We build industrial robots and need an AC servo motor with a holding brake to drive one joint through our own reducer.
Our robot plant fits the encoder and the rear cap, so the motor arrives without them.

1. Volume: 5,000 a year. Works cost: at most 300 euros.
2. Output from our 200 V AC amplifier: 6 N m at stall, 18 N m peak, 1.4 kW at 3,000 rpm. Torque ripple at most 5% at 6 N m.
3. Surroundings: up to 40 °C, oil mist and splashes; IP65 with our cap on. Winding to class F, with a normally closed over-temperature contact.
4. Brake: holds 8 N m without power and shuts within 100 ms. We feed it 200 V AC and can spare a second relay contact.
5. Shaft end: 24 mm taper 1:10 to ISO R775, 5 mm key, M12 x 1.25 thread. It carries a 2 kg pinion and 700 N sideways at mid-taper, for 10,000 hours at full speed.
6. Mounting: four M12 bolts on a 200 mm circle; spigot 114.3 mm h7, 4 mm high.
7. Encoder: 94 mm H7 seat, four M4 threads on a 107 mm circle. Two dogs drive it, 7.5 mm wide, 32 mm over their ends, tips 17.5 mm below the seat's face. Seat and shaft within 0.2 mm of one axis. The dogs stand at the same angle to the magnets in every motor.
8. Cap: flat joint face with three M6 and two M5 threads on a 160 mm circle. Loose leads may stand out into the cap.
9. Power: one seven-pin box receptacle, MIL-DTL-5015 size 24, on the side.
10. Size: flange and body within a 185 mm square; 195 mm from mounting face to cap joint; connector within 140 mm of the axis; 15 kg.
11. Brake and bearings can be renewed without disturbing the winding.
12. Maker: a motor works with machining, press, winding and assembly shops, and the usual suppliers of castings, forgings, extrusions, mouldings, powder metal, sheet metal and springs.

**Design reasoning**

Distances run rearward from the mounting face.

**1. What the pinion does to the shaft**
- The 24 mm taper makes 25 mm the next bearing bore, so the front bearing is a 6205, centred at 14.5 mm. The rear one is a 6203 at 129 mm.
- The side load and the pinion's weight, 720 N, act 28 mm in front of the flange. The front bearing carries 720 x 157 / 114.5 = 987 N, and about 1,010 N with the rotor's weight.
- With a rating of 14 kN, (14 / 1.01)³ = 2,660 million turns, or about 14,800 hours at 3,000 rpm.
- At the circlip groove, 23.9 mm across, 720 N x 35 mm gives 19 MPa of bending before the notch effect. Even a notch factor of 4 makes it 76 MPa, against a fatigue strength of about 250, so plain C45 is enough. Only the seal track needs hardening, which the model doesn't specify yet.
- The front bearing is clamped and locates the shaft. The rear one floats against a wave washer, so the shaft can grow with heat.

**2. Strong flux from cheap magnets**
- The cost aim rules out rare-earth magnets, and the size limits don't call for them. I use 24 ferrite blocks, 0.52 kg in all.
- Ferrite on the rotor's surface gives less gap flux than its own remanence of 0.44 T. It would need about a third more stack, some 15 mm and 2 kg, which uses up the 15 kg limit.
- So the magnets stand like spokes. Two 27 mm faces feed each 38.9 mm pole pitch, which concentrates the flux 54 / 38.9 = 1.39 times before leakage.
- The sheets' 38 mm bore stays 3 mm clear of the steel shaft, except at one short key, and the end plates and rods are non-magnetic stainless steel.
- At 3,000 rpm a magnet pulls outward with 0.0215 kg x 0.0334 m x 314² = 71 N. Small hooks on the poles and resin hold it.

**3. Twelve coils and a smooth turn**
- Eight poles at 50 turns a second make 200 Hz, which 0.5 mm M400-50A sheet handles.
- The 24 slots take twelve coils in two tiers. The outer six are wound first and pressed outward; the inner six then lie over them.
- One slot per pole and phase gives strong slot ripple. The rotor is therefore three 15 mm packs turned 5.5° from each other, close to a third of the 15° slot pitch. The outer packs share one sheet, turned over, so the rods stay straight.
- I estimate 9.3 A for 6 N m and 31 A for 18 N m. The 1.25 kg of copper is 38 m a phase, or 0.76 ohm hot, so stall heat is 3 x 9.3² x 0.76 = 200 W.

**4. The stack is the housing**
- A round stack in a tube would fit the 185 mm square. But a 5 mm aluminium wall adds about 0.3 kg, one more bored part and a joint that the heat must cross.
- I make the sheets octagonal, 166 mm across flats, and paint their edges. The stack is clamped between two A380 brackets by four M5 x 110 bolts, which engage 15.5 mm of thread.

**5. Keeping half a millimetre of air all round**
- The air gap is 0.5 mm. The bolts have 0.25 mm of play all round in the sheets, half the gap, so they can't centre the stack.
- Two 6 mm spring pins in opposite corners grip every sheet and enter each bracket by 7.5 mm. They also earth the sheets. The pin holes must be true to the front bracket's bearing bore and to the rear bracket's opening.

**6. A brake wrapped round the rear bearing**
- A spring-applied brake holds without power. Placed in line with the rear bearing it would cost 16 mm, giving 192 mm of the 195 allowed, and behind that bearing its dust would lie beside the encoder.
- I put it in front, round the bearing's hub: a 50 mm bore over a 48 mm hub. Its front end also reaches inside the winding's end turns.
- Springs of 504 N would hold 8.5 N m at a friction of 0.25, but only 6.1 at 0.18, and the arm could sink onto someone. So six springs of 20 N/mm, pressed in by 6 mm, give 720 N. After 0.1 mm of wear 708 N are left, and two faces at a mean radius of 33.75 mm still hold 2 x 708 x 0.18 x 0.03375 = 8.6 N m.
- Half-wave rectified 200 V AC is 90 V DC; across 205 ohm that is 0.44 A and 40 W. With a gap of 0.3 mm, worn to 0.4, I estimate 630 N of pull when hot at 81 V, too little for these springs. So the gap is set to 0.2 mm. Worn to 0.3, it leaves an estimated 990 N at 90 V and 990 x (81 / 90)² = 800 N at 81 V, 13% more than the springs press.
- The spare relay contact opens the DC side, so a varistor stops the current at once.

**7. A rear end that others finish**
- The rotor enters from the rear through a 106 mm opening, after the housing is bolted up. A screwed-in holder carries the rear bearing and the brake.
- That holder is 128 mm across, and the ring that seats the encoder carrier has a 128 mm bore. Ring and bracket must therefore be separate pieces.
- The rim ring has the cap's face and threads; the encoder carrier has the 94 mm seat and open windows for leads.
- All shaft keyways lie in one line, which ties the dogs to the magnets.

**8. Leads through a closed box**
- The receptacle stands on a cast block, metal to metal with the rear bracket for earthing. An O-ring and a gasket seal it, and its screw holes are blind.
- Loops in the phase and earth leads let the receptacle be lifted 50 mm for soldering.
- The thermostat opens at 140 °C. Its leads are parked in a crimp cap until the rear cap is fitted.

**Making, at 5,000 a year**
- Brackets, ring, carrier, holder and connector block: die cast A380. Seats, joints and holes are machined; the block is used as cast.
- Stator and rotor sheets, end plates, retainer and brake plates: stamped.
- Shaft: turned, milled, hardened at the seal track and ground. Brake body: turned and milled from S235.
- Rotor rods: cold formed and ground. Coil bobbin and brake linings: moulded.
- Brake hub and encoder coupling: sintered, since teeth, dogs and keyways come from the press.
- Slot and phase insulation: cut from class F laminate with a polyester film core.
- Bought: bearings, seals, magnets, springs' wire, receptacle, rectifier, thermostat, keys and screws.

**Putting it together**
1. Press the front bearing into its bracket and screw on the retainer.
2. Stack, pin, insulate, wind and varnish the stator; add it and the rear bracket, then draw up the tie bolts.
3. Solder and screw on the receptacle.
4. Build the rotor core, shrink it on the shaft at 190 °C, add the brake hub and balance.
5. With the shaft standing on its collar, slide on the released brake with its holder, then press on rear bearing and coupling.
6. Guide this group in from the rear, with a sleeve backing the front inner ring so that no pressing force crosses the balls. Fit holder screws, circlip and seal.
7. Add rim ring and carrier, and splice the leads.

For service the rotor leaves by the same opening. The 80 mm retainer passes the 100 mm stator bore, so the front bearing comes out too. Pressing the shaft out loads that bearing's balls, so I renew it at the same time.

**Against the brief**
1. Volume: the processes chosen suit 5,000 a year; winding and assembly hours have to be worked out. Cost: not costed; ferrite magnets, a stack without a tube, a shared rotor sheet and castings serve it. Those hours and the suppliers' prices must be summed against 300 euros before release.
2. Torque, power and ripple: to be tested.
3. Class F winding and temperature contact: met, with insulation for 155 °C and opening at 140 °C. Performance at 40 °C and IP65: to be tested.
4. Brake: holding not shown yet; 8.6 N m at a friction of 0.18 and worn linings is only 7.5% above 8, less than springs may vary. The lowest spring force and lining friction must be fixed with their suppliers, then tested. Opening when hot at 81 V rests on the estimated 800 N of pull, to be tested. Closing takes an estimated 40 ms, to be tested.
5. Shaft end: met, with 24 mm taper 1:10, 5 mm key and M12 x 1.25. Bearing life: met for fatigue, 14,800 hours against 10,000; grease life to be tested.
6. Mounting: sizes met, with 13.5 mm holes on 200 mm and a spigot of 114.28 x 4 mm; bolt pressure open, see below.
7. Encoder seat, dogs and their angle: met, with a 94 mm seat, dogs 7.5 x 32 mm, tips 174.5 - 157 = 17.5 mm down, and keys in line. Axis offset: to be tested; the fits allow 0.08 mm before bearing play and runout.
8. Cap face and threads: met, three M6 and two M5 on 160 mm.
9. Receptacle: met, MS3102A24-10P.
10. Size: met, with a 168 mm flange, 176 mm length and the connector at 125 mm, against 185, 195 and 140. Mass: met by estimate, 13 kg of 15.
11. Service: met, but the crimped splices must be cut and made anew.
12. Maker: met by the processes above, except that the seal track needs a heat treater.

A trade-off I accept: shims set the brake's gap once, with no adjustment for wear, because it only holds.

Still open: the mounting bolts press the aluminium with about 153 MPa, close to its yield. The buyer must agree a lower tightening torque, or the 22.5 mm seats must be widened.

design.py (build123d, millimetres) builds the pieces and their assembly, and ends with product, the parts list, where each made piece names the folder of its shop programs. Its other words: bodies: what moves as one, the first standing still; joins: how the copies of a body hold; joints: a tree, each at 0 in the pose drawn; after: joints that move first; flexible: thin and springy; stops: copies that meet at the end of a range; springs: their two ends; cables: drawn only; order: each copy with the way it comes from, and how far; show: about six seconds of the product at work; stands: false if it is held, hung or bolted down; mounted: what a wall, door or bench holds; part_of: the larger machine; in_place: wound, tied or threaded where it sits; yearly: how many are made in a year; spec: the ratings, loads, sizes and flows of such a product; drives: what moves each axis; tools: tool points with their payload. Part 1 of 3:

FILE: design.py
"""Eight-pole AC servo motor with a holding brake; the rear cap and the encoder are off.

Every piece on the motor's axis has that axis as its z. Heights named _Z run from the flange face
toward the rear; angles are seen from the rear, from the right-hand flat.
"""
import math

from build123d import *


# Castings
STOCK = 0.8  # on faces that are machined
BORE_STOCK = 0.5
DRAFT = 1
PIN_DRAFT = 0.6
POCKET_DRAFT = 2
LEAD_IN = 0.5
CORNER_R = 3  # the octagon's long edges

# Flange: 4 x 13.5 on PCD 200 with a 114.3 h7 spigot
FLANGE = 168
FLANGE_R = 11
FLANGE_T = 12
FLANGE_FLOOR = 7
FLANGE_RIM = 2
MOUNT_PCD = 200
MOUNT_ANGLES = [45, 135, 225, 315]
MOUNT_HOLE = 13.5
MOUNT_BOSS = 24
MOUNT_SEAT = 22.5
MOUNT_SEAT_Z = FLANGE_T + 0.5  # the washer clears the rim
SMALL_HOLE = 5.5
UPPER_HOLES = [(-76, 56), (-43.5, 79)]
SMALL_HOLES = UPPER_HOLES + [(-x, -y) for x, y in UPPER_HOLES]
GUSSET_T = 3.2
GUSSET_OFFSET = 20.5
GUSSET_FOOT = 97
GUSSET_Z = 30
SPIGOT_D = 114.28
SPIGOT_H = 4
SPIGOT_BORE = 104

# Housing
BODY_AF = 166
FRONT_AF = 167.3
REAR_AF = 166.8
BODY_DRAFT = 0.6
REAR_EDGE_R = 2.3
STACK_Z0 = 37
STACK = 45
STACK_Z1 = STACK_Z0 + STACK
REAR_Z = 165
RIM_Z = 176
CORNER_PCD = 160  # tie bolts, dowels and the cap's screws
ROOM_AF = 158  # round the end turns
CORNER_BOSS = 10.6
TIE_ANGLES = [22.5, 112.5, 202.5, 292.5]  # M5 tie bolts
TIE_LENGTH = 110
TIE_SEAT_Z = 131.5
TIE_SEAT_D = 9
TIE_THREAD = 17  # blind
TIE_CORE = 6.6
CORNER_CORE = 8  # pockets that keep the corner bosses hollow
CORNER_CORE_PCD = 162
# Two spring pins in opposite corners grip every stator sheet and both brackets: they centre the three
# without play, and earth the sheets
DOWEL_ANGLES = [157.5, 337.5]
DOWEL_D = 6
DOWEL_WALL = 0.75
DOWEL_LENGTH = 60
DOWEL_DEPTH = 9
DOWEL_FLOOR = 6

# Front bearing 6205 and lip seal
FRONT_FLOOR = 4.5
FRONT_RIB_Z = 14
FRONT_BEARING = (25, 52, 15)
FRONT_BEARING_Z = 7
FRONT_SEAT_D = FRONT_BEARING[1] - 0.03  # N7: still without play when the bracket is 60 K warmer
RETAINER_Z = FRONT_BEARING_Z + FRONT_BEARING[2]
RETAINER_NIP = 0.15  # the outer ring stands proud of the hub, so that the retainer clamps it
FRONT_HUB_Z = RETAINER_Z - RETAINER_NIP
FRONT_HUB_D = 62
FRONT_RELIEF_D = 44
FRONT_RELIEF_Z = 5
FRONT_LIP_D = 37
SEAL_D = 40
SEAL_W = 7
SEAL_Z = 3.3
SEAL_HUB_D = 49
RETAINER_D = 80
RETAINER_BORE = 45
RETAINER_T = 3
RETAINER_PCD = 68
RETAINER_ANGLES = [45, 135, 225, 315]
RETAINER_THREAD = 9
RETAINER_BOSS = 8.5
RETAINER_CORE = (5, 7.5)  # across, and how high it reaches

# Inside of the rear bracket
WEB_Z0 = 127
WEB_Z1 = 132
REAR_ROOM_AF = 154
OPENING_D = 106  # the rotor goes in through it
WEB_WINDOW_R = 69.5
WEB_WINDOW_W = 7
WEB_WINDOW_ARC = 22
SCREW_BOSS = 8.8
SCREW_RIB_W = 4.4
SCREW_CORE = (5.2, 147)  # across, and how high it reaches
CARRIER_THREAD = 11
REGISTER_PAD = (13, 3.6)  # wide and thick, on the inner side of each screw boss; the rim ring's register is bored in them
EARTH_R = 61
EARTH_ANGLE = 115
EARTH_Z = 123
EARTH_LUG_ANGLE = 15

# Bearing holder with the rear bearing 6203
HOLDER_D = 128
HOLDER_SEAT_R = HOLDER_D / 2 + 0.5
HOLDER_Z0 = 133
HOLDER_Z1 = 138
HOLDER_PILOT_Z = 126  # it guides before the brake disc meets its hub
HOLDER_PCD = 118
HOLDER_ANGLES = [45, 135, 225, 315]
JACKING_ANGLES = [0, 180]  # two M5 threads lift the holder out
HOLDER_BOSS_Z = 121
HOLDER_HUB_D = 48
HOLDER_HUB_Z = 117
HOLDER_LIP_D = 32
REAR_BEARING = (17, 40, 12)
REAR_BEARING_Z = 123
WAVE_WASHER = (33.2, 39.6, 0.5)
WAVE_HIGH = 1.9  # as fitted; 3.55 free, and 70 N on the outer ring
WAVE_Z = REAR_BEARING_Z - WAVE_HIGH
O_RING_CORD = 1.5
O_RING_GROOVE = (2, 1.2)  # wide and deep
CREEP_RING_Z = 130  # an O-ring in the seat keeps the floating outer ring from creeping round
LEAD_WINDOW = (8, 7)  # for the brake's leads: wide, and how far it runs outward

# Rim ring
RIM_AF = 160
RIM_LAND = 3.5
RIM_BOSS = 10.5
RIM_BLEND = 1.5
RIM_HOLE = 6.6
RIM_HOLE_DEPTH = 2  # below it each is tapped M6 for the cap
RIM_HOLE_ANGLES = [67.5, 202.5, 337.5]
RIM_TAP_ANGLES = [112.5, 292.5]  # M5
LEAD_POCKET = 11.5
LEAD_POCKET_R = 76
LEAD_POCKET_ANGLES = [22.5, 157.5, 247.5]
RING_SEAT_D = 150.6
RING_BORE = 128
RING_PILOT_D = 134
RING_PILOT_Z = 161

# Encoder carrier
CARRIER_D = 150
CARRIER_Z = 171
CARRIER_PCD = 142
CARRIER_ANGLES = [0, 90, 180, 270]
SKIRT_Z = 168
WINDOW_D = 123
WINDOW_CORNER = 2.5
BRIDGE_W = 16.5
BRIDGE_ANGLES = [60, 150, 240, 330]
PAD_D = 121
PAD_Z = 174.5
ENCODER_PCD = 107  # 4 x M4 and a 94 H7 mouth take the pulse coder
MOUTH_D = 94
MOUTH_Z = 165
CUP_D = 100
CUP_BORE = 91
CUP_FLOOR_D = 88
CUP_FLOOR_Z = 145
CUP_WALL = 2.5
RECESS_D = 64
RECESS_Z = 143.5
CUP_OPENING = 46
NOTCH_W = 9
NOTCH_R = 69
NOTCH_ANGLES = [22.5, 247.5]
EJECTOR_D = 8
EJECTOR_R = 68
EJECTOR_DEPTH = 0.2
INNER_EJECTOR_D = 6
INNER_EJECTOR_R = 27.8

# Power receptacle: MIL-DTL-5015 shell size 24, thread 1 1/2-18 UNEF
SOCKET_Z = 131
SOCKET_SQUARE = 44.5
SOCKET_CORNER = 4
SOCKET_PITCH = 34.9
SOCKET_FLANGE_T = 3.2
SOCKET_THREAD = 38.1
SOCKET_LEAD = 25.4 / 18
SOCKET_H = 20.6
SOCKET_BORE = 32.5
PIN_CIRCLE = 16.8
PIN_D = 3.6
CUP_END = 11  # solder cups, under the flange
BLOCK_H = 18
BLOCK_BORE = 35.5
BLOCK_RING_D = 38  # an O-ring seals its foot, which stands bare on the bare pad and is earthed by it
SOCKET_PAD = 82.4  # from the motor's axis
SOCKET_PAD_W = SOCKET_SQUARE + 0.5
SOCKET_SCREW_LENGTH = 30
SOCKET_WASHER = (3.2, 6, 0.9)
SOCKET_THREAD_DEPTH = 8  # blind, so that no hole passes the seals
SOCKET_RIB_W = 6.4
SOCKET_RIB_Y = 70.5
SOCKET_WINDOW = 24
SOCKET_WINDOW_FLOOR = 64.8
GASKET_T = 1
GASKET_SET = 0.85
SOCKET_Y = SOCKET_PAD + BLOCK_H + GASKET_SET
LABEL = (60, 41, 0.2)
LABEL_CORNER = 2

# Stator: 24 slots, twelve coils in two tiers
SHEET_T = 0.5
SHEETS = round(STACK / SHEET_T)
STATOR_BORE = 100
SLOTS = 24
SLOT_PITCH = 360 / SLOTS
SLOT_MOUTH = 2.5
SLOT_R0 = 51.5
SLOT_R1 = 65.5
SLOT_CORNER = 0.3
TOOTH_W = 6
WEDGE_T = 0.35
WEDGE_LEG = 4  # its legs lie inside the liner's: 3.9 of creepage from the wire to the steel
LINER_T = 0.25
LINER_CUFF = 3
COIL_SPAN = 3 * SLOT_PITCH
TIER_1 = 10.5
TIER_2 = 18.5
END_TURN_R = 72
NECK_W = 10.5  # where an outer coil is bent outward: 70 mm2 for its 38 wires
PAPER_T = 0.25
PAPER_ARC = 34
BAND_R = SLOT_R1 + 0.75
BAND_Z = (1, TIER_2 + 1)  # beyond the stack

# Rotor: eight ferrite spokes between linked pole sectors
POLES = 8
ROTOR_D = 99
POLE_FACE_R = 32
ROTOR_AF = 2 * ((ROTOR_D / 2 - POLE_FACE_R) * math.cos(math.pi / POLES) + POLE_FACE_R)
ROTOR_BORE = 38
LINK_W = 0.7  # under each magnet: narrow, so that it saturates and wastes little flux
MAGNET_R0 = ROTOR_BORE / 2 + LINK_W
MAGNET_W = 27
MAGNET_R1 = MAGNET_R0 + MAGNET_W + 0.3
MAGNET_T = 11
HOOK_GAP = 9
SKEW_STEPS = [-5.5, 0, 5.5]  # three packs, turned against each other on straight rods, smooth the torque
PACK_SHEETS = SHEETS // len(SKEW_STEPS)
PACK = PACK_SHEETS * SHEET_T
ROD_D = 7
ROD_PCD = 74
ROD_LENGTH = 56
END_PLATE_D = 95
END_PLATE_T = 5
CORE_SEAT_D = 32
SHRINK = 0.07  # still tight in a hot rotor, where the stainless end plates grow more than the shaft

# Shaft; its end is an ISO R775 taper 1:10 with key, and a thread lengthened for the lock nut
TAPER_D = 24
TAPER_Z = -10
TAPER_LENGTH = 36
NOSE_Z = TAPER_Z - TAPER_LENGTH
NOSE_THREAD = (12, 1.25)
NOSE_RELIEF = (10, 2.5)
TIP_Z = -65
SEAL_TRACK_D = 24.96
JOURNAL_FIT = 0.01  # k5
SHOULDER_D = 31
COLLAR_D = 38
COLLAR_T = 4
CLIP_T = 1.2
CLIP_GROOVE_W = 1.3
FRONT_GROOVE_D = 23.9
HUB_GROOVE_D = 21
OUTPUT_KEY = (25, 5, 5)
OUTPUT_KEY_FLOOR = 8.1
BRAKE_KEY = (14, 6, 6)
BRAKE_KEY_FLOOR = 7.5
# All keyways lie in one line. These two set the coupling's dogs in line with a magnet of the middle pack,
# so that any pulse coder commutates any motor.
CORE_KEY = BRAKE_KEY
CORE_KEY_FLOOR = 12.5
COUPLING_KEY = (10, 3, 3)
COUPLING_KEY_FLOOR = 6.7
KEY_PLAY = 0.03
TAIL_Z = 151.5
CENTRE_HOLE = (2, 4.5, 5)  # pilot, mouth, depth

# Oldham hub for the encoder
COUPLING_D = 32
COUPLING_AF = 27
COUPLING_Z0 = REAR_BEARING_Z + REAR_BEARING[2]
COUPLING_Z1 = 151
COUPLING_T = 6
COUPLING_NECK = 24
COUPLING_BORE = 16.97
COUPLING_GRIP = 5  # only the head is pressed on, where no keyway notches the sintered steel
COUPLING_RELIEF = 17.2  # the neck slides over the shaft and finds the key before the head grips
COUPLING_KEYWAY_Z = COUPLING_Z1 - COUPLING_GRIP  # blind
DOG_W = 7.5
DOG_H = 6
SHAFT_ANGLE = 83

# Spring-applied brake, 8 N m
BRAKE_D = 98
BRAKE_BORE = 50
BRAKE_Z = HOLDER_Z0 - 25
BRAKE_GROOVE = (61, 78, 20)  # inside, outside, depth
BOBBIN_WALL = 0.8
COIL_COVER = 0.6  # tape and resin round the winding, and resin over the bobbin
BRAKE_PCD = 88
POST_ANGLES = [22.5, 142.5, 262.5]
BRAKE_MOUNT_ANGLES = [a + 60 for a in POST_ANGLES]
SPRING_ANGLES = [POST_ANGLES[0] + 30 + 60 * k for k in range(6)]
POST_THREAD = 12
BRAKE_THREAD = 9
BRAKE_LEAD_ANGLE = 247.5
BRAKE_LEAD_R = 35  # the leads leave toward the rear, through the bearing holder
BRAKE_LEAD_HOLE = 5.5
LEAD_SLEEVE = (4.5, 7)  # bore, length
AIR_GAP = 0.2  # may wear to 0.3
ARMATURE_T = 4.8
LINING_T = 2
LINING_BORE = 58
LINING_D = 77
DISC_D = 79  # the spacers keep it within 1 of the axis until it is on its hub
DISC_T = 3
BRAKE_PLATE_T = 3.8
SPACER_D = 8
SPACER_BORE = 5.3
SHIM = (5.06, 10, 0.5)  # DIN 988; chosen from 0.1 to 1 thick to set the air gap once: the brake only holds, and is renewed with the rear bearing
ARMATURE_Z = BRAKE_Z - AIR_GAP - ARMATURE_T
DISC_Z = ARMATURE_Z - LINING_T - DISC_T
SHIM_Z = DISC_Z - LINING_T
SPACER_Z = SHIM_Z + SHIM[2]
BRAKE_PLATE_Z = SHIM_Z - BRAKE_PLATE_T
SPRING_D = 7.2
SPRING_WIRE = 1.4
SPRING_COILS = 10
SPRING_FITTED = 20
SPRING_FREE = 26  # 120 N each
SPRING_POCKET = 7.6
SPLINE_MODULE = 2  # DIN 5480 42 x 2 x 20, with straight flanks
SPLINE_TEETH = 20
SPLINE_PLAY = 0.12
SPLINE_LEAD_IN = 3  # the rear ends of the teeth are turned to a cone that finds the disc
HUB_BORE = 22
HUB_Z0 = 89
HUB_Z1 = 104.5

# Metric threads: pitch and clearance hole; socket screw heads: across, high, key
PITCH = {3: 0.5, 4: 0.7, 5: 0.8, 6: 1}
CLEAR = {3: 3.4, 4: 4.5, 5: 5.5, 6: 6.6}
CAP_HEAD = {4: (7, 4, 3), 5: (8.5, 5, 4)}
BUTTON_HEAD = {4: (7.6, 2.2, 2.5), 5: (9.5, 2.75, 3)}

AXIS_HEIGHT = FLANGE / 2
MOTOR = Location((0, RIM_Z, AXIS_HEIGHT), (90, 0, 0))
ROTOR = MOTOR * Rot(0, 0, SHAFT_ANGLE)


def polar(r, angle):
    return (r * math.cos(math.radians(angle)), r * math.sin(math.radians(angle)))


def on_circle(diameter, angles):
    return [polar(diameter / 2, a) for a in angles]


def level(z):
    return Plane.XY.offset(z)


def swung(points, angle):
    """The points (x, y), turned about the origin."""
    c, s = polar(1, angle)
    return [(x * c - y * s, x * s + y * c) for x, y in points]


def outline(points):
    """A face through points (x, y), or (x, y, radius) where the corner is rounded."""
    with BuildSketch() as sketch:
        Polygon(*[p[:2] for p in points], align=None)
        for x, y, *radius in points:
            if radius:
                fillet(sketch.vertices().sort_by_distance((x, y, 0))[0], radius[0])
    return sketch.face()


def octagon_points(across, radius=CORNER_R):
    return [(*polar(across / 2 / math.cos(math.pi / 8), 22.5 + 45 * k), radius) for k in range(8)]


def square_points(side, radius):
    return [(x * side / 2, y * side / 2, radius) for x, y in ((1, 1), (-1, 1), (-1, -1), (1, -1))]


def drafted(face, z0, z1, angle=DRAFT, nose=0):
    """The face drawn from z0 to z1, narrowing by the draft angle; its far edge is rounded by nose."""
    with BuildPart() as body:
        extrude(face if face.normal_at().Z > 0 else -face, amount=abs(z1 - z0), taper=angle)
        if nose:
            fillet(body.faces().sort_by(Axis.Z)[-1].edges(), nose)
    solid = body.solid() if z1 > z0 else body.solid().mirror(Plane.XY)
    return solid.moved(Location((0, 0, z0)))


def boss(at, diameter, z0, z1, angle=POCKET_DRAFT, nose=0):
    """A drafted boss or core pin that has this diameter at z0."""
    return drafted(Face(Wire.make_circle(diameter / 2, Plane((*at, 0)))), z0, z1, angle, nose)


def turned(points):
    """The solid of a profile of (r, z) or (r, z, radius) about z."""
    with BuildPart() as body:
        revolve(Plane.XZ.location * outline(points), axis=Axis.Z)
    return body.solid()


def ring(bore, diameter, z0, z1):
    return turned([(bore / 2, z0), (diameter / 2, z0), (diameter / 2, z1), (bore / 2, z1)])


def holes(places, diameter, z0, z1):
    return [Solid.make_cylinder(diameter / 2, abs(z1 - z0), Plane((x, y, min(z0, z1)))) for x, y in places]


def tapped(places, size, z, depth):
    """Blind threads from z, upward if depth is positive; the tap drill goes three pitches further."""
    drilled = depth + math.copysign(3 * PITCH[size], depth)
    return holes(places, size, z, z + depth) + holes(places, size - PITCH[size], z, z + drilled)


def keyway(key, floor):
    """Section of a hub's keyway for this key, on the +x side of the bore."""
    half, top = (key[1] + KEY_PLAY) / 2, floor + key[2] + 0.3
    return outline([(0, -half), (top, -half), (top, half), (0, half)])


def on_flats(vertices, across):
    """Those of the vertices that lie on an octagon's flats."""
    return [v for v in vertices if max(Vector(v).dot(Vector(polar(1, 45 * k))) for k in range(8)) > across / 2 - 0.01]


def corner_boss():
    """A boss round a corner hole on the x axis, flaring into the wall."""
    flare = math.radians(25)
    apex = CORNER_PCD / 2 - CORNER_BOSS / 2 / math.sin(flare)
    half = (BODY_AF / 2 + 10 - apex) * math.tan(flare)
    return outline([(apex, 0, CORNER_BOSS / 2), (BODY_AF / 2 + 10, -half), (BODY_AF / 2 + 10, half)])


def end_turn_room():
    """Outline of the room for the end turns: an octagon with bosses for the tie bolts and dowels."""
    with BuildSketch() as room:
        RegularPolygon(ROOM_AF / 2, 8, major_radius=False, rotation=22.5)
        for angle in TIE_ANGLES + DOWEL_ANGLES:
            add(corner_boss(), rotation=angle, mode=Mode.SUBTRACT)
        fillet(on_flats(room.vertices(), ROOM_AF), 2.2)
    return room.face()


# ---------------------------------------------------------------- housing

def gusset(side):
    """A sloping rib from the flange's rim to the body, in the corner on the +x diagonal."""
    v, root = side * GUSSET_OFFSET, BODY_AF / 2 - 1
    with BuildPart() as rib:
        add(drafted(outline([(root, v - GUSSET_T / 2), (GUSSET_FOOT + 2, v - GUSSET_T / 2), (GUSSET_FOOT + 2, v + GUSSET_T / 2), (root, v + GUSSET_T / 2)]),
                    FLANGE_FLOOR - 1, GUSSET_Z + 2))
        with BuildSketch(Plane.XZ):
            Polygon((root, 0), (GUSSET_FOOT + 1, 0), (GUSSET_FOOT + 1, FLANGE_T - 1.5), (root, GUSSET_Z + 1), align=None)
        extrude(amount=FLANGE, both=True, mode=Mode.INTERSECT)
        add(drafted(outline(square_points(FLANGE - 2, FLANGE_R)), 0, GUSSET_Z + 2), rotation=(0, 0, 45), mode=Mode.INTERSECT)
    return rib.solid()


FRONT_POCKETS = [(TIE_ANGLES, STACK_Z0 - TIE_THREAD - 6.5), (DOWEL_ANGLES, STACK_Z0 - DOWEL_DEPTH - DOWEL_FLOOR)]  # corners, and how high each is cored


def front_bracket_casting():
    bearing_r, seal_r, lip_r = (d / 2 - BORE_STOCK for d in (FRONT_BEARING[1], SEAL_D, FRONT_LIP_D))
    nose_z, hub_z = -SPIGOT_H - STOCK, FRONT_HUB_Z + STOCK
    mounts = on_circle(MOUNT_PCD, MOUNT_ANGLES)
    with BuildSketch() as pockets:
        RectangleRounded(FLANGE - 2 * FLANGE_RIM, FLANGE - 2 * FLANGE_RIM, FLANGE_R - FLANGE_RIM)
        RegularPolygon(FRONT_AF / 2 - 0.3, 8, major_radius=False, rotation=22.5, mode=Mode.SUBTRACT)
        with Locations(mounts):
            Circle(MOUNT_BOSS / 2, mode=Mode.SUBTRACT)
        with Locations(on_circle(MOUNT_PCD + MOUNT_BOSS, MOUNT_ANGLES)):
            Circle(MOUNT_BOSS / 2, mode=Mode.SUBTRACT)
        fillet(pockets.vertices(), 1.5)
    with BuildPart() as casting:
        # flange with its corner pockets, bolt bosses and gussets
        add(drafted(outline(square_points(FLANGE, FLANGE_R)), -STOCK, FLANGE_T, BODY_DRAFT, nose=0.8))
        add([drafted(f, FLANGE_T, FLANGE_FLOOR, POCKET_DRAFT, nose=1) for f in pockets.faces()], mode=Mode.SUBTRACT)
        add([boss(p, MOUNT_SEAT, FLANGE_T, MOUNT_SEAT_Z + BORE_STOCK, 10) for p in mounts])
        add(drafted(outline(octagon_points(FRONT_AF)), -STOCK, STACK_Z0 + STOCK, BODY_DRAFT))
        with PolarLocations(0, 4, 45):
            add([gusset(1), gusset(-1)])
        # room for the end turns, with the bearing hub, its ribs and its screw bosses
        add(drafted(end_turn_room(), STACK_Z0 + STOCK, FRONT_FLOOR, nose=1.2), mode=Mode.SUBTRACT)
        add(turned([(0, 1), (FRONT_HUB_D / 2 + 4, 1), (FRONT_HUB_D / 2 + 4, FRONT_FLOOR), (FRONT_HUB_D / 2 + 0.6, FRONT_FLOOR, 2), (FRONT_HUB_D / 2, hub_z), (0, hub_z)]))
        with PolarLocations(0, 8):
            add(drafted(outline([(FRONT_HUB_D / 2 - 2, -2), (ROOM_AF / 2 + 1, -2), (ROOM_AF / 2 + 1, 2), (FRONT_HUB_D / 2 - 2, 2)]), FRONT_FLOOR - 1, FRONT_RIB_Z, POCKET_DRAFT, nose=1))
        add([boss(p, RETAINER_BOSS, FRONT_FLOOR - 1, hub_z, PIN_DRAFT) for p in on_circle(RETAINER_PCD, RETAINER_ANGLES)])
        # spigot and seal hub, with a recess between them
        add(boss((0, 0), SPIGOT_D + 2 * STOCK, -STOCK, nose_z))
        add(turned([(SEAL_HUB_D / 2, nose_z), (SPIGOT_BORE / 2, nose_z), (SPIGOT_BORE / 2 - 0.4, 1, 1.5), (SEAL_HUB_D / 2 + 0.4, 1, 1.5)]), mode=Mode.SUBTRACT)
        # cored holes
        add(turned([(0, nose_z), (seal_r, nose_z), (seal_r - 0.3, SEAL_Z - BORE_STOCK), (lip_r - 0.1, SEAL_Z - BORE_STOCK),
                    (lip_r, FRONT_BEARING_Z + BORE_STOCK), (bearing_r - 0.4, FRONT_BEARING_Z + BORE_STOCK), (bearing_r, hub_z), (0, hub_z)]), mode=Mode.SUBTRACT)
        add([boss(p, MOUNT_HOLE - 0.6, MOUNT_SEAT_Z + BORE_STOCK, -STOCK) for p in mounts], mode=Mode.SUBTRACT)
        add([boss(p, RETAINER_CORE[0], 0, RETAINER_CORE[1]) for p in on_circle(RETAINER_PCD, RETAINER_ANGLES)], mode=Mode.SUBTRACT)
        for angles, z in FRONT_POCKETS:
            add([boss(p, CORNER_CORE, -STOCK, z, DRAFT) for p in on_circle(CORNER_CORE_PCD, angles)], mode=Mode.SUBTRACT)
        add([boss(p, 4, STACK_Z0 + STOCK, STACK_Z0 - TIE_THREAD, PIN_DRAFT) for p in on_circle(CORNER_PCD, TIE_ANGLES)], mode=Mode.SUBTRACT)
        add([boss(p, DOWEL_D - 1, STACK_Z0 + STOCK, STACK_Z0 - DOWEL_DEPTH, POCKET_DRAFT) for p in on_circle(CORNER_PCD, DOWEL_ANGLES)], mode=Mode.SUBTRACT)
    return casting.part


# Turned profiles (r, z), each from its mouth or nose inward
SPIGOT = [(SPIGOT_D / 2 - LEAD_IN, -SPIGOT_H), (SPIGOT_D / 2, LEAD_IN - SPIGOT_H), (SPIGOT_D / 2, 0)]
SEAL_SEAT = [(SEAL_D / 2 + 0.35, -SPIGOT_H), (SEAL_D / 2, 1 - SPIGOT_H), (SEAL_D / 2, SEAL_Z), (FRONT_LIP_D / 2, SEAL_Z), (FRONT_LIP_D / 2, FRONT_RELIEF_Z)]
FRONT_SEAT = [(FRONT_SEAT_D / 2 + LEAD_IN, FRONT_HUB_Z), (FRONT_SEAT_D / 2, FRONT_HUB_Z - LEAD_IN), (FRONT_SEAT_D / 2, FRONT_BEARING_Z),
              (FRONT_RELIEF_D / 2, FRONT_BEARING_Z), (FRONT_RELIEF_D / 2, FRONT_RELIEF_Z)]


def make_front_bracket():
    with BuildPart() as bracket:
        add(front_bracket_casting())
        # flange face, spigot and stator face
        add(turned([(0, -SPIGOT_H - 2), (FLANGE, -SPIGOT_H - 2), (FLANGE, 0), *SPIGOT[::-1], (0, -SPIGOT_H)]), mode=Mode.SUBTRACT)
        split(bisect_by=level(STACK_Z0), keep=Keep.BOTTOM)
        # seal seat, bearing seat and the retainer's face
        add(turned([(0, -SPIGOT_H), *SEAL_SEAT, *FRONT_SEAT[::-1], (RETAINER_D / 2, FRONT_HUB_Z), (RETAINER_D / 2, STACK_Z0), (0, STACK_Z0)]), mode=Mode.SUBTRACT)
        add(holes(on_circle(MOUNT_PCD, MOUNT_ANGLES), MOUNT_BOSS, MOUNT_SEAT_Z, STACK_Z0), mode=Mode.SUBTRACT)
        add(holes(on_circle(MOUNT_PCD, MOUNT_ANGLES), MOUNT_HOLE, 0, MOUNT_SEAT_Z), mode=Mode.SUBTRACT)
        add(holes(SMALL_HOLES, SMALL_HOLE, 0, FLANGE_T), mode=Mode.SUBTRACT)
        add(tapped(on_circle(CORNER_PCD, TIE_ANGLES), 5, STACK_Z0, -TIE_THREAD), mode=Mode.SUBTRACT)
        add(tapped(on_circle(RETAINER_PCD, RETAINER_ANGLES), 4, FRONT_HUB_Z, -RETAINER_THREAD), mode=Mode.SUBTRACT)
        add(holes(on_circle(CORNER_PCD, DOWEL_ANGLES), DOWEL_D, STACK_Z0, STACK_Z0 - DOWEL_DEPTH), mode=Mode.SUBTRACT)
    return bracket.part


def rear_bracket_casting():
    top_z, seat_z = REAR_Z + STOCK, HOLDER_Z0 + STOCK
    pad_r, (pad_w, pad_t) = RING_PILOT_D / 2 - STOCK - 0.5, REGISTER_PAD
    pad = outline([(r, side * pad_w / 2, 1.2) for r, side in ((pad_r, -1), (pad_r + pad_t, -1), (pad_r + pad_t, 1), (pad_r, 1))])
    rib = outline([(r, side * SCREW_RIB_W / 2) for r, side in ((CARRIER_PCD / 2, -1), (RIM_AF / 2, -1), (RIM_AF / 2, 1), (CARRIER_PCD / 2, 1))])
    with BuildSketch() as window:
        SlotArc(Edge.make_circle(WEB_WINDOW_R, start_angle=-WEB_WINDOW_ARC / 2, end_angle=WEB_WINDOW_ARC / 2), WEB_WINDOW_W)
    with BuildPart() as casting:
        add(drafted(outline(octagon_points(REAR_AF)), STACK_Z1 - STOCK, REAR_Z - 0.2, BODY_DRAFT, nose=REAR_EDGE_R))
        add(drafted(outline(octagon_points(RIM_AF)), REAR_Z - 0.2, top_z, 5))
        # the two rooms, and the web between them with its seat, bosses and lead windows
        add(drafted(end_turn_room(), STACK_Z1 - STOCK, WEB_Z0, nose=1.2), mode=Mode.SUBTRACT)
        add(drafted(outline(octagon_points(REAR_ROOM_AF, 2)), top_z, WEB_Z1, nose=1), mode=Mode.SUBTRACT)
        add(boss((0, 0), HOLDER_D, WEB_Z1, seat_z, 5))
        add([boss(p, SCREW_BOSS, WEB_Z1 - 1, top_z, PIN_DRAFT) for p in on_circle(CARRIER_PCD, CARRIER_ANGLES)])
        with PolarLocations(0, 4):
            add([drafted(rib, WEB_Z1 - 1, top_z), drafted(pad, WEB_Z1 - 1, top_z, PIN_DRAFT)])
        # ribs for the receptacle's screws, on both sides of the web
        for x, z in SOCKET_SCREWS:
            half, back = SOCKET_RIB_W / 2, BODY_AF / 2 - 2
            section = outline([(x - half, SOCKET_RIB_Y, half - 0.7), (x + half, SOCKET_RIB_Y, half - 0.7), (x + half, back), (x - half, back)])
            add(drafted(section, WEB_Z1 if z > 0 else WEB_Z0, SOCKET_Z + z + math.copysign(4, z), PIN_DRAFT, nose=1))
        add([boss(p, 11, WEB_Z0, HOLDER_BOSS_Z, 3, nose=1) for p in on_circle(HOLDER_PCD, HOLDER_ANGLES)])
        add(boss(polar(EARTH_R, EARTH_ANGLE), 11, WEB_Z0, EARTH_Z, 3, nose=0.8))
        add(boss((0, 0), OPENING_D - 2 * BORE_STOCK, seat_z, WEB_Z0), mode=Mode.SUBTRACT)
        with PolarLocations(0, 4, 45):
            add(drafted(window.face(), WEB_Z1, WEB_Z0, POCKET_DRAFT), mode=Mode.SUBTRACT)
        # cored corners
        for p in on_circle(CORNER_PCD, TIE_ANGLES):
            add([boss(p, TIE_SEAT_D + 0.6, top_z, WEB_Z1, PIN_DRAFT), boss(p, TIE_CORE, STACK_Z1 - STOCK, WEB_Z1, PIN_DRAFT)], mode=Mode.SUBTRACT)
        for p in on_circle(CORNER_PCD, DOWEL_ANGLES):
            add([boss(p, CORNER_CORE + 0.6, top_z, STACK_Z1 + DOWEL_DEPTH + DOWEL_FLOOR, PIN_DRAFT), boss(p, DOWEL_D - 1, STACK_Z1 - STOCK, STACK_Z1 + DOWEL_DEPTH)], mode=Mode.SUBTRACT)
        # cored bosses
        add([boss(p, SCREW_CORE[0], WEB_Z0, SCREW_CORE[1], DRAFT) for p in on_circle(CARRIER_PCD, CARRIER_ANGLES)], mode=Mode.SUBTRACT)
        add([boss(p, 3.8, seat_z, HOLDER_BOSS_Z, DRAFT) for p in on_circle(HOLDER_PCD, HOLDER_ANGLES)], mode=Mode.SUBTRACT)
        add(boss(polar(EARTH_R, EARTH_ANGLE), 3, seat_z, EARTH_Z, DRAFT), mode=Mode.SUBTRACT)
    return casting.part


def socket_plane(y):
    """Square to the receptacle's axis, at this distance from the motor's."""
    return Plane((0, y, SOCKET_Z), x_dir=(1, 0, 0), z_dir=(0, 1, 0))


SOCKET_SCREWS = [p[:2] for p in square_points(SOCKET_PITCH, 0)]
OPENING = [(OPENING_D / 2 + LEAD_IN, HOLDER_Z0), (OPENING_D / 2, HOLDER_Z0 - LEAD_IN), (OPENING_D / 2, WEB_Z0 - 1)]
RING_REGISTER = [(RING_PILOT_D / 2 + LEAD_IN, REAR_Z), (RING_PILOT_D / 2, REAR_Z - LEAD_IN), (RING_PILOT_D / 2, RING_PILOT_Z - 0.5), (HOLDER_SEAT_R, RING_PILOT_Z - 0.5)]


def make_rear_bracket():
    with BuildPart() as bracket:
        add(rear_bracket_casting())
        split(bisect_by=level(STACK_Z1), keep=Keep.TOP)
        split(bisect_by=level(REAR_Z), keep=Keep.BOTTOM)
        # the holder's seat and opening, and the rim ring's register
        add(turned([(0, WEB_Z0 - 1), *OPENING[::-1], (HOLDER_SEAT_R, HOLDER_Z0), *RING_REGISTER[::-1], (0, REAR_Z)]), mode=Mode.SUBTRACT)
        add(holes(on_circle(CORNER_PCD, TIE_ANGLES), TIE_SEAT_D, TIE_SEAT_Z, REAR_Z), mode=Mode.SUBTRACT)
        add(holes(on_circle(CORNER_PCD, DOWEL_ANGLES), DOWEL_D, STACK_Z1, STACK_Z1 + DOWEL_DEPTH), mode=Mode.SUBTRACT)
        add(holes(on_circle(HOLDER_PCD, HOLDER_ANGLES), 5, HOLDER_BOSS_Z, HOLDER_Z0), mode=Mode.SUBTRACT)
        add(holes([polar(EARTH_R, EARTH_ANGLE)], 4, EARTH_Z, HOLDER_Z0), mode=Mode.SUBTRACT)
        add(tapped(on_circle(CARRIER_PCD, CARRIER_ANGLES), 4, REAR_Z, -CARRIER_THREAD), mode=Mode.SUBTRACT)
        # pad, window and screw holes for the connector block
        with BuildSketch(socket_plane(SOCKET_PAD)):
            RectangleRounded(SOCKET_PAD_W, SOCKET_PAD_W, SOCKET_CORNER)
        extrude(amount=2, mode=Mode.SUBTRACT)
        with BuildSketch(socket_plane(SOCKET_WINDOW_FLOOR)):
            Circle(SOCKET_WINDOW / 2)
        extrude(amount=SOCKET_PAD - SOCKET_WINDOW_FLOOR, mode=Mode.SUBTRACT)
        add([socket_plane(SOCKET_PAD).location * hole for hole in tapped(SOCKET_SCREWS, 3, 0, -SOCKET_THREAD_DEPTH)], mode=Mode.SUBTRACT)
    return bracket.part


def rim_ring_casting():
    foot_z, top_z, floor_z = REAR_Z - STOCK, RIM_Z + STOCK, CARRIER_Z + BORE_STOCK
    pockets = on_circle(2 * LEAD_POCKET_R, LEAD_POCKET_ANGLES)
    with BuildSketch() as inside:
        RegularPolygon(RIM_AF / 2 - RIM_LAND, 8, major_radius=False, rotation=22.5)
        with Locations(on_circle(CORNER_PCD, RIM_HOLE_ANGLES + RIM_TAP_ANGLES)):
            Circle(RIM_BOSS / 2, mode=Mode.SUBTRACT)
        with Locations(pockets):
            Circle(LEAD_POCKET / 2 + 2, mode=Mode.SUBTRACT)
        fillet(on_flats(inside.vertices(), RIM_AF - 2 * RIM_LAND), RIM_BLEND)
    with BuildPart() as casting:
        add(drafted(outline(octagon_points(RIM_AF + 0.4)), foot_z, top_z))
        add(drafted(inside.face(), top_z, floor_z, POCKET_DRAFT), mode=Mode.SUBTRACT)
        add(boss((0, 0), RING_SEAT_D - 2 * BORE_STOCK, top_z, floor_z), mode=Mode.SUBTRACT)
        add(boss((0, 0), RING_PILOT_D + 2 * STOCK, foot_z, RING_PILOT_Z - STOCK))
        add(boss((0, 0), RING_BORE - 2 * BORE_STOCK, floor_z, RING_PILOT_Z - STOCK), mode=Mode.SUBTRACT)
        add([boss(p, LEAD_POCKET, top_z, foot_z, 1.5) for p in pockets], mode=Mode.SUBTRACT)
        add([boss(p, 4.6, top_z, foot_z, DRAFT) for p in on_circle(CORNER_PCD, RIM_HOLE_ANGLES)], mode=Mode.SUBTRACT)
        add([boss(p, 3.8, top_z, foot_z, DRAFT) for p in on_circle(CORNER_PCD, RIM_TAP_ANGLES)], mode=Mode.SUBTRACT)
    return casting.part


RING_PILOT_R = RING_PILOT_D / 2 - 0.02
RING_PILOT = [(RING_PILOT_R - LEAD_IN, RING_PILOT_Z), (RING_PILOT_R, RING_PILOT_Z + LEAD_IN), (RING_PILOT_R, REAR_Z)]
RING_SEAT = [(RING_SEAT_D / 2, RIM_Z), (RING_SEAT_D / 2, CARRIER_Z), (RING_BORE / 2 + LEAD_IN, CARRIER_Z), (RING_BORE / 2, CARRIER_Z - LEAD_IN)]


def make_rim_ring():
    with BuildPart() as rim:
        add(rim_ring_casting())
        split(bisect_by=level(RIM_Z), keep=Keep.BOTTOM)
        add(turned([(0, RING_PILOT_Z - 2), (RIM_AF, RING_PILOT_Z - 2), (RIM_AF, REAR_Z), *RING_PILOT[::-1], (RING_BORE / 2, RING_PILOT_Z), *RING_SEAT[::-1], (0, RIM_Z)]), mode=Mode.SUBTRACT)
        # the cap's five threads, and the carrier's screw holes
        add(holes(on_circle(CORNER_PCD, RIM_HOLE_ANGLES), RIM_HOLE, RIM_Z - RIM_HOLE_DEPTH, RIM_Z), mode=Mode.SUBTRACT)
        add(holes(on_circle(CORNER_PCD, RIM_HOLE_ANGLES), 6, REAR_Z, RIM_Z), mode=Mode.SUBTRACT)
        add(holes(on_circle(CORNER_PCD, RIM_TAP_ANGLES), 5, REAR_Z, RIM_Z), mode=Mode.SUBTRACT)
        add(holes(on_circle(CARRIER_PCD, CARRIER_ANGLES), CLEAR[4], REAR_Z, CARRIER_Z), mode=Mode.SUBTRACT)
    return rim.part


def carrier_casting():
    under_z, foot_z, pad_z = CARRIER_Z - STOCK, SKIRT_Z - STOCK, PAD_Z + BORE_STOCK
    skirt_r, mouth_r = RING_BORE / 2 + BORE_STOCK, MOUTH_D / 2 - BORE_STOCK
    with BuildSketch() as windows:
        Circle(WINDOW_D / 2)
        Circle(CUP_D / 2, mode=Mode.SUBTRACT)
        for angle in BRIDGE_ANGLES[:2]:
            Rectangle(CARRIER_D, BRIDGE_W, rotation=angle, mode=Mode.SUBTRACT)
        fillet(windows.vertices(), WINDOW_CORNER)
    notch = outline([(NOTCH_R, -NOTCH_W / 2, 1.5), (CARRIER_D / 2 + 2, -NOTCH_W / 2), (CARRIER_D / 2 + 2, NOTCH_W / 2), (NOTCH_R, NOTCH_W / 2, 1.5)])
    with BuildPart() as casting:
        # ring, bridges and cup in one section
        add(turned([(CARRIER_D / 2 + 0.1, under_z), (CARRIER_D / 2 - 0.1, RIM_Z, 0.5), (PAD_D / 2 - BORE_STOCK, RIM_Z), (PAD_D / 2 - 2 * BORE_STOCK, pad_z), (mouth_r, pad_z),
                    (mouth_r - 0.3, MOUTH_Z + BORE_STOCK), (CUP_BORE / 2, MOUTH_Z + BORE_STOCK), (CUP_FLOOR_D / 2, CUP_FLOOR_Z, 1), (RECESS_D / 2 + 0.2, CUP_FLOOR_Z),
                    (RECESS_D / 2 - 0.2, RECESS_Z), (CUP_OPENING / 2 + 0.1, RECESS_Z), (CUP_OPENING / 2 - 0.1, RECESS_Z - CUP_WALL), (RECESS_D / 2 + 2, RECESS_Z - CUP_WALL),
                    (RECESS_D / 2 + 3, CUP_FLOOR_Z - CUP_WALL), (CUP_FLOOR_D / 2 + CUP_WALL + 0.5, CUP_FLOOR_Z - CUP_WALL, 3), (CUP_D / 2 - 0.2, foot_z),
                    (skirt_r, foot_z), (skirt_r + 0.2, under_z)]))
        add([drafted(f, RIM_Z, foot_z, POCKET_DRAFT) for f in windows.faces()], mode=Mode.SUBTRACT)
        for angle in NOTCH_ANGLES:
            add(drafted(notch, RIM_Z, under_z, POCKET_DRAFT), rotation=(0, 0, angle), mode=Mode.SUBTRACT)
        # ejector marks
        add([boss(p, EJECTOR_D, RIM_Z, RIM_Z - EJECTOR_DEPTH, 10) for p in on_circle(2 * EJECTOR_R, range(60, 420, 45))], mode=Mode.SUBTRACT)
        add([boss(p, INNER_EJECTOR_D, RECESS_Z, RECESS_Z + EJECTOR_DEPTH, 10) for p in on_circle(2 * INNER_EJECTOR_R, (30, 150, 270))])
    return casting.part


SKIRT_R = RING_BORE / 2 - 0.02
SKIRT = [(SKIRT_R - 2 * LEAD_IN, SKIRT_Z - STOCK - LEAD_IN), (SKIRT_R, SKIRT_Z - STOCK + LEAD_IN), (SKIRT_R, CARRIER_Z)]
MOUTH = [(PAD_D / 2, RIM_Z), (PAD_D / 2, PAD_Z), (MOUTH_D / 2 + LEAD_IN, PAD_Z), (MOUTH_D / 2, PAD_Z - 1), (MOUTH_D / 2, MOUTH_Z)]


def make_encoder_carrier():
    with BuildPart() as carrier:
        add(carrier_casting())
        add(turned([(CARRIER_D, CARRIER_Z), *SKIRT[::-1], (CARRIER_D, SKIRT[0][1])]), mode=Mode.SUBTRACT)
        add(turned([(0, MOUTH_Z), *MOUTH[::-1], (0, RIM_Z)]), mode=Mode.SUBTRACT)
        add(holes(on_circle(CARRIER_PCD, CARRIER_ANGLES), CLEAR[4], CARRIER_Z, RIM_Z), mode=Mode.SUBTRACT)
        add(holes(on_circle(ENCODER_PCD, BRIDGE_ANGLES), 4, SKIRT_Z - STOCK, PAD_Z), mode=Mode.SUBTRACT)
    return carrier.part


def holder_casting():
    under_z, pilot_z, bore_r = HOLDER_Z0 - STOCK, HOLDER_PILOT_Z - STOCK, REAR_BEARING[1] / 2 - BORE_STOCK
    web_z, seat_r = HOLDER_Z0 + 0.5, BRAKE_GROOVE[1] / 2
    with BuildPart() as casting:
        add(turned([(HOLDER_D / 2, under_z), (HOLDER_D / 2 - 0.2, HOLDER_Z1, 0.5), (bore_r, HOLDER_Z1), (bore_r - 0.4, WAVE_Z + BORE_STOCK), (HOLDER_LIP_D / 2 + 0.1, WAVE_Z + BORE_STOCK),
                    (HOLDER_LIP_D / 2 - 0.1, HOLDER_HUB_Z), (HOLDER_HUB_D / 2 - 0.4, HOLDER_HUB_Z, 1), (HOLDER_HUB_D / 2, web_z, 1), (seat_r - 1, web_z), (seat_r, under_z),
                    (BRAKE_D / 2 - BORE_STOCK - 0.2, under_z), (BRAKE_D / 2 - BORE_STOCK, pilot_z), (OPENING_D / 2 + BORE_STOCK, pilot_z), (OPENING_D / 2 + BORE_STOCK + 0.2, under_z)]))
    return casting.part


HOLDER_PILOT_R = OPENING_D / 2 - 0.03
REAR_SEAT_R = REAR_BEARING[1] / 2 + 0.01  # the outer ring floats
HOLDER_PILOT = [(HOLDER_PILOT_R - LEAD_IN, HOLDER_PILOT_Z), (HOLDER_PILOT_R, HOLDER_PILOT_Z + LEAD_IN), (HOLDER_PILOT_R, HOLDER_Z0)]
BRAKE_REGISTER = [(BRAKE_D / 2 + LEAD_IN, HOLDER_PILOT_Z), (BRAKE_D / 2, HOLDER_PILOT_Z + LEAD_IN), (BRAKE_D / 2, HOLDER_Z0), (BRAKE_GROOVE[1] / 2 - 2, HOLDER_Z0)]
REAR_SEAT = [(REAR_SEAT_R + LEAD_IN, HOLDER_Z1), (REAR_SEAT_R, HOLDER_Z1 - LEAD_IN), (REAR_SEAT_R, WAVE_Z)]
CREEP_GROOVE_R = REAR_BEARING[1] / 2 + O_RING_GROOVE[1]
CREEP_GROOVE_Z = (CREEP_RING_Z - O_RING_GROOVE[0] / 2, CREEP_RING_Z + O_RING_GROOVE[0] / 2)
LEAD_WINDOW_ENDS = [polar(r, BRAKE_LEAD_ANGLE) for r in (BRAKE_LEAD_R, BRAKE_LEAD_R + LEAD_WINDOW[1])]


def make_bearing_holder():
    with BuildPart() as holder:
        add(holder_casting())
        # pilot for the rear bracket outside, register for the brake inside
        add(turned([(HOLDER_D, HOLDER_Z0), *HOLDER_PILOT[::-1], *BRAKE_REGISTER, (BRAKE_REGISTER[-1][0], HOLDER_HUB_Z), (HOLDER_D, HOLDER_HUB_Z)]), mode=Mode.SUBTRACT)
        add(turned([(0, WAVE_Z), *REAR_SEAT[::-1], (0, HOLDER_Z1)]), mode=Mode.SUBTRACT)
        add(holes(on_circle(HOLDER_PCD, HOLDER_ANGLES) + on_circle(BRAKE_PCD, BRAKE_MOUNT_ANGLES), CLEAR[5], HOLDER_Z0, HOLDER_Z1), mode=Mode.SUBTRACT)
        add(holes(on_circle(HOLDER_PCD, JACKING_ANGLES), 5, HOLDER_Z0, HOLDER_Z1), mode=Mode.SUBTRACT)
        add(holes([(0, 0)], 2 * CREEP_GROOVE_R, *CREEP_GROOVE_Z), mode=Mode.SUBTRACT)
        with BuildSketch(level(HOLDER_Z0)):
            SlotArc(Edge.make_line(*LEAD_WINDOW_ENDS), LEAD_WINDOW[0])
        extrude(amount=HOLDER_Z1 - HOLDER_Z0, mode=Mode.SUBTRACT)
    return holder.part


def make_bearing_retainer():
    with BuildPart() as retainer:
        with BuildSketch():
            Circle(RETAINER_D / 2)
            Circle(RETAINER_BORE / 2, mode=Mode.SUBTRACT)
            with Locations(on_circle(RETAINER_PCD, RETAINER_ANGLES)):
                Circle(CLEAR[4] / 2, mode=Mode.SUBTRACT)
        extrude(amount=RETAINER_T)
    return retainer.part


BLOCK_GROOVE_R = (BLOCK_RING_D + O_RING_CORD) / 2

def make_connector_block():
    half, depth = O_RING_GROOVE[0] / 2, O_RING_GROOVE[1]
    with BuildPart() as block:
        add(drafted(outline(square_points(SOCKET_SQUARE, SOCKET_CORNER)), 0, BLOCK_H, 0.75))
        add(boss((0, 0), BLOCK_BORE, BLOCK_H, 0, 1.3), mode=Mode.SUBTRACT)
        add([boss(p, CLEAR[3] + 0.8, BLOCK_H, 0, 1.3) for p in SOCKET_SCREWS], mode=Mode.SUBTRACT)
        add(turned([(BLOCK_GROOVE_R - half - 0.1, 0), (BLOCK_GROOVE_R + half + 0.1, 0), (BLOCK_GROOVE_R + half, depth, 0.4), (BLOCK_GROOVE_R - half, depth, 0.4)]), mode=Mode.SUBTRACT)
    return block.part


def make_connector_gasket():
    with BuildPart() as gasket:
        with BuildSketch():
            RectangleRounded(SOCKET_SQUARE, SOCKET_SQUARE, SOCKET_CORNER)
            Circle(BLOCK_BORE / 2, mode=Mode.SUBTRACT)
            with Locations(SOCKET_SCREWS):
                Circle(CLEAR[3] / 2, mode=Mode.SUBTRACT)
        extrude(amount=GASKET_T)
    return gasket.part


def make_label():
    with BuildPart() as label:
        with BuildSketch():
            RectangleRounded(LABEL[0], LABEL[1], LABEL_CORNER)
        extrude(amount=LABEL[2])
    return label.part


# ---------------------------------------------------------------- stator

SLOT_ANGLES = [SLOT_PITCH * (k + 0.5) for k in range(SLOTS)]
PIN_ANGLES = [a + 45 for a in TIE_ANGLES]  # four, so that the sheets can be turned as they are stacked
SLOT_LEAN = math.radians(SLOT_PITCH / 2)
SLOT_CENTRE = (SLOT_R1 + TOOTH_W / 2) / (1 + math.sin(SLOT_LEAN))  # of its round bottom


def slot_half(r, inset=0):
    """Half the width of the slot on the x axis at r, inset from its flank; the teeth are parallel."""
    return r * math.tan(SLOT_LEAN) - (TOOTH_W / 2 + inset) / math.cos(SLOT_LEAN)


def slot_face(r0, inset=0, corner=0):
    """The pear-shaped slot from r0 outward."""
    x, y = polar(SLOT_R1 - SLOT_CENTRE - inset, 90 + SLOT_PITCH / 2)
    upper, lower = (SLOT_CENTRE + x, y), (SLOT_CENTRE + x, -y)
    with BuildSketch() as slot:
        with BuildLine():
            Polyline(upper, (r0, slot_half(r0, inset)), (r0, -slot_half(r0, inset)), lower)
            ThreePointArc(lower, (SLOT_R1 - inset, 0), upper)
        make_face()
        if corner:
            fillet(slot.vertices().group_by(Axis.X)[0], corner)
    return slot.face()


def make_stator_sheet():
    with BuildSketch() as slot:
        add(slot_face(SLOT_R0))
        with Locations((SLOT_R0, 0)):
            Rectangle(2 * (SLOT_R0 - STATOR_BORE / 2 + 1), SLOT_MOUTH)
        fillet(slot.vertices().filter_by_position(Axis.X, SLOT_R0 - 0.1, SLOT_R0 + 0.1), SLOT_CORNER)
    with BuildPart() as sheet:
        with BuildSketch():
            add(outline(octagon_points(BODY_AF)))
            Circle(STATOR_BORE / 2, mode=Mode.SUBTRACT)
            with PolarLocations(0, SLOTS, SLOT_ANGLES[0]):
                add(slot.face(), mode=Mode.SUBTRACT)
            with Locations(on_circle(CORNER_PCD, TIE_ANGLES)):
                Circle(CLEAR[5] / 2, mode=Mode.SUBTRACT)
            with Locations(on_circle(CORNER_PCD, PIN_ANGLES)):
                Circle(DOWEL_D / 2, mode=Mode.SUBTRACT)
        extrude(amount=SHEET_T)
    return sheet.part


LINER_GAP = 0.03  # varnish
LINER_R0 = SLOT_R0 + SLOT_CORNER
WEDGE_R0 = SLOT_R0 + LINER_GAP
WEDGE_INSET = 2 * LINER_GAP + LINER_T
BOW_R0 = WEDGE_R0 + WEDGE_LEG + 0.2  # the wedges slide in under the bows


def make_slot_liner():
    with BuildPart() as liner:
        with BuildSketch(level(-LINER_CUFF)):
            add(slot_face(LINER_R0, LINER_GAP))
            add(slot_face(SLOT_R0, LINER_GAP + LINER_T), mode=Mode.SUBTRACT)
        extrude(amount=STACK + 2 * LINER_CUFF)
    return liner.part


def wedge_points():
    """The U that closes a slot, seen along it."""
    side = [(WEDGE_R0, WEDGE_INSET), (WEDGE_R0 + WEDGE_LEG, WEDGE_INSET), (WEDGE_R0 + WEDGE_LEG, WEDGE_INSET + WEDGE_T), (WEDGE_R0 + WEDGE_T, WEDGE_INSET + WEDGE_T)]
    return [(r, -slot_half(r, inset)) for r, inset in side] + [(r, slot_half(r, inset)) for r, inset in side[::-1]]


def make_slot_wedge():
    with BuildPart() as wedge:
        with BuildSketch(level(-LINER_CUFF)):
            add(outline(wedge_points()))
        extrude(amount=STACK + 2 * LINER_CUFF)
    return wedge.part


def coil_sides(reach):
    """The two bundles of a coil that lie in the slots, and stand out of the stack by reach."""
    with BuildSketch() as side:
        add(slot_face(WEDGE_R0 + WEDGE_T + LINER_GAP, WEDGE_INSET + WEDGE_T + LINER_GAP, corner=0.5))
        add(slot_face(WEDGE_R0 + WEDGE_LEG + 0.1, WEDGE_INSET))
    with BuildPart() as sides:
        with BuildSketch(level(-reach)):
            for angle in (-COIL_SPAN / 2, COIL_SPAN / 2):
                add(side.face(), rotation=angle)
        extrude(amount=STACK + 2 * reach)
    return sides.part


def end_turns(r0, r1, low, high):
    """The bows that join a coil's sides, from low to high beyond each end of the stack."""
    with BuildPart() as bows:
        with BuildSketch(level(STACK + low), level(-high)):
            SlotArc(Edge.make_circle((r0 + r1) / 2, start_angle=-COIL_SPAN / 2, end_angle=COIL_SPAN / 2), r1 - r0)
        extrude(amount=high - low)
        fillet([e for f in bows.faces().filter_by(Plane.XY) for e in f.edges()], 2.5)
    return bows.part


def make_inner_coil():
    with BuildPart() as coil:
        add(coil_sides(TIER_1 + 4))
        add(end_turns(BOW_R0, SLOT_R1 + 0.4, TIER_1 + PAPER_T, TIER_2))
    return coil.part


def make_outer_coil():
    """Its ends are pressed outward over the yoke, under those of the inner coils."""
    low, neck_r = LINER_CUFF + 0.5, BOW_R0 + 1
    with BuildPart() as coil:
        add(coil_sides(TIER_1 - 1))
        for angle in (-COIL_SPAN / 2, COIL_SPAN / 2):
            with BuildSketch(Plane.YZ.rotated((0, 0, angle)).offset(neck_r)):
                with Locations((0, STACK + (low + TIER_1) / 2), (0, -(low + TIER_1) / 2)):
                    RectangleRounded(NECK_W, TIER_1 - low, 2)
            extrude(amount=END_TURN_R - 3 - neck_r)
        add(end_turns(SLOT_R1 + 1, END_TURN_R, low - 0.3, TIER_2 - 0.5))
    return coil.part


def paper_points():
    inner, outer = STATOR_BORE / 2 + 0.5, BAND_R - PAPER_T - 0.05
    half, corner = math.tan(math.radians(PAPER_ARC / 2)) * inner, polar(outer, PAPER_ARC / 2)
    apex = outer / math.cos(math.radians(PAPER_ARC / 2))
    return [(inner, -half), (corner[0], -corner[1]), (apex, 0, outer - 1), corner, (inner, half)]


def make_phase_paper():
    """Lies under an inner coil's bow, on the two outer coils that it crosses."""
    with BuildPart() as paper:
        with BuildSketch():
            add(outline(paper_points()))
        extrude(amount=PAPER_T)
    return paper.part


INNER_COIL_ANGLES = [4 * SLOT_PITCH * k for k in range(SLOTS // 4)]
OUTER_COIL_ANGLES = [a + 2 * SLOT_PITCH for a in INNER_COIL_ANGLES]
BAND_NOTCH = 26  # degrees, round each pair of necks
BAND_SEAM = 1  # degrees, between two outer coils


def make_phase_band():
    """Stands between the bows of the inner and the outer coils."""
    def wall(z0, z1):
        return Plane.XZ.location * outline([(BAND_R - PAPER_T, z0), (BAND_R, z0), (BAND_R, z1), (BAND_R - PAPER_T, z1)])

    with BuildPart() as band:
        revolve(wall(TIER_1, BAND_Z[1]).rotate(Axis.Z, BAND_SEAM / 2), Axis.Z, 360 - BAND_SEAM)
        for angle in INNER_COIL_ANGLES:
            revolve(wall(BAND_Z[0], TIER_1).rotate(Axis.Z, angle + BAND_NOTCH / 2), Axis.Z, 4 * SLOT_PITCH - BAND_NOTCH)
    return band.part


THERMOSTAT = (16, 7, 3.6)
THERMOSTAT_R = 61
THERMOSTAT_ANGLE = -6


def make_thermostat():
    with BuildPart() as thermostat:
        Box(THERMOSTAT[1], THERMOSTAT[0], THERMOSTAT[2], align=(Align.CENTER, Align.CENTER, Align.MIN))
        fillet(thermostat.edges().filter_by(Axis.Y), 1)
    return thermostat.part


# ---------------------------------------------------------------- rotor

POLE_ANGLES = [360 / POLES * (k + 0.5) for k in range(POLES)]
MAGNET_ANGLES = [360 / POLES * k for k in range(POLES)]
ROD_FIT_D = ROD_D + 0.03
ROD_HOLE = ROD_D + 0.12


def magnet_slot_points():
    half = MAGNET_T / 2 + 0.075
    side = [(MAGNET_R0, half, 0.3), (MAGNET_R1, half, 0.3), (MAGNET_R1, HOOK_GAP / 2, 0.3), (ROTOR_D / 2, HOOK_GAP / 2, 0.3)]
    return [(x, -y, r) for x, y, r in side] + side[::-1]


def pole_sheet(skew):
    """Eight pole sectors with bulging faces, linked by a thin bridge under each magnet; the rod holes lie off their middles by skew."""
    with BuildPart() as sheet:
        with BuildSketch():
            add(outline(octagon_points(ROTOR_AF, POLE_FACE_R)))
            Circle(ROTOR_BORE / 2, mode=Mode.SUBTRACT)
            with PolarLocations(0, POLES):
                add(outline(magnet_slot_points()), mode=Mode.SUBTRACT)
            with Locations(on_circle(ROD_PCD, [a + skew for a in POLE_ANGLES])):
                Circle(ROD_HOLE / 2, mode=Mode.SUBTRACT)
        extrude(amount=SHEET_T)
    return sheet.part


def make_rotor_sheet():
    """For the front pack and, turned over, for the rear one."""
    return pole_sheet(SKEW_STEPS[-1])


def make_middle_sheet():
    return pole_sheet(0)


def make_magnet():
    with BuildPart() as magnet:
        Box(MAGNET_W, MAGNET_T, PACK - 0.2)
        chamfer(magnet.edges().filter_by(Axis.Z), 0.5)
    return magnet.part


def make_rotor_rod():
    with BuildPart() as rod:
        Cylinder(ROD_FIT_D / 2, ROD_LENGTH, align=(Align.CENTER, Align.CENTER, Align.MIN))
        chamfer(rod.edges().filter_by(GeomType.CIRCLE), LEAD_IN)
    return rod.part


def make_end_plate():
    with BuildPart() as plate:
        with BuildSketch():
            Circle(END_PLATE_D / 2)
            Circle(CORE_SEAT_D / 2, mode=Mode.SUBTRACT)
            add(keyway(CORE_KEY, CORE_KEY_FLOOR), mode=Mode.SUBTRACT)
            with Locations(on_circle(ROD_PCD, POLE_ANGLES)):
                Circle(ROD_D / 2, mode=Mode.SUBTRACT)
        extrude(amount=END_PLATE_T)
    return plate.part


CORE_Z0 = STACK_Z0 - END_PLATE_T
CORE_Z1 = STACK_Z1 + END_PLATE_T
OUTPUT_KEY_Z = TAPER_Z - TAPER_LENGTH / 2
KEYWAYS = {  # key, floor of its keyway, and its middle
    "output": (OUTPUT_KEY, OUTPUT_KEY_FLOOR, OUTPUT_KEY_Z),
    "core": (CORE_KEY, CORE_KEY_FLOOR, CORE_Z1 + 1 - CORE_KEY[0] / 2),
    "brake": (BRAKE_KEY, BRAKE_KEY_FLOOR, (HUB_Z0 + HUB_Z1) / 2),
    "coupling": (COUPLING_KEY, COUPLING_KEY_FLOOR, COUPLING_KEYWAY_Z - 0.5 - COUPLING_KEY[0] / 2),
}
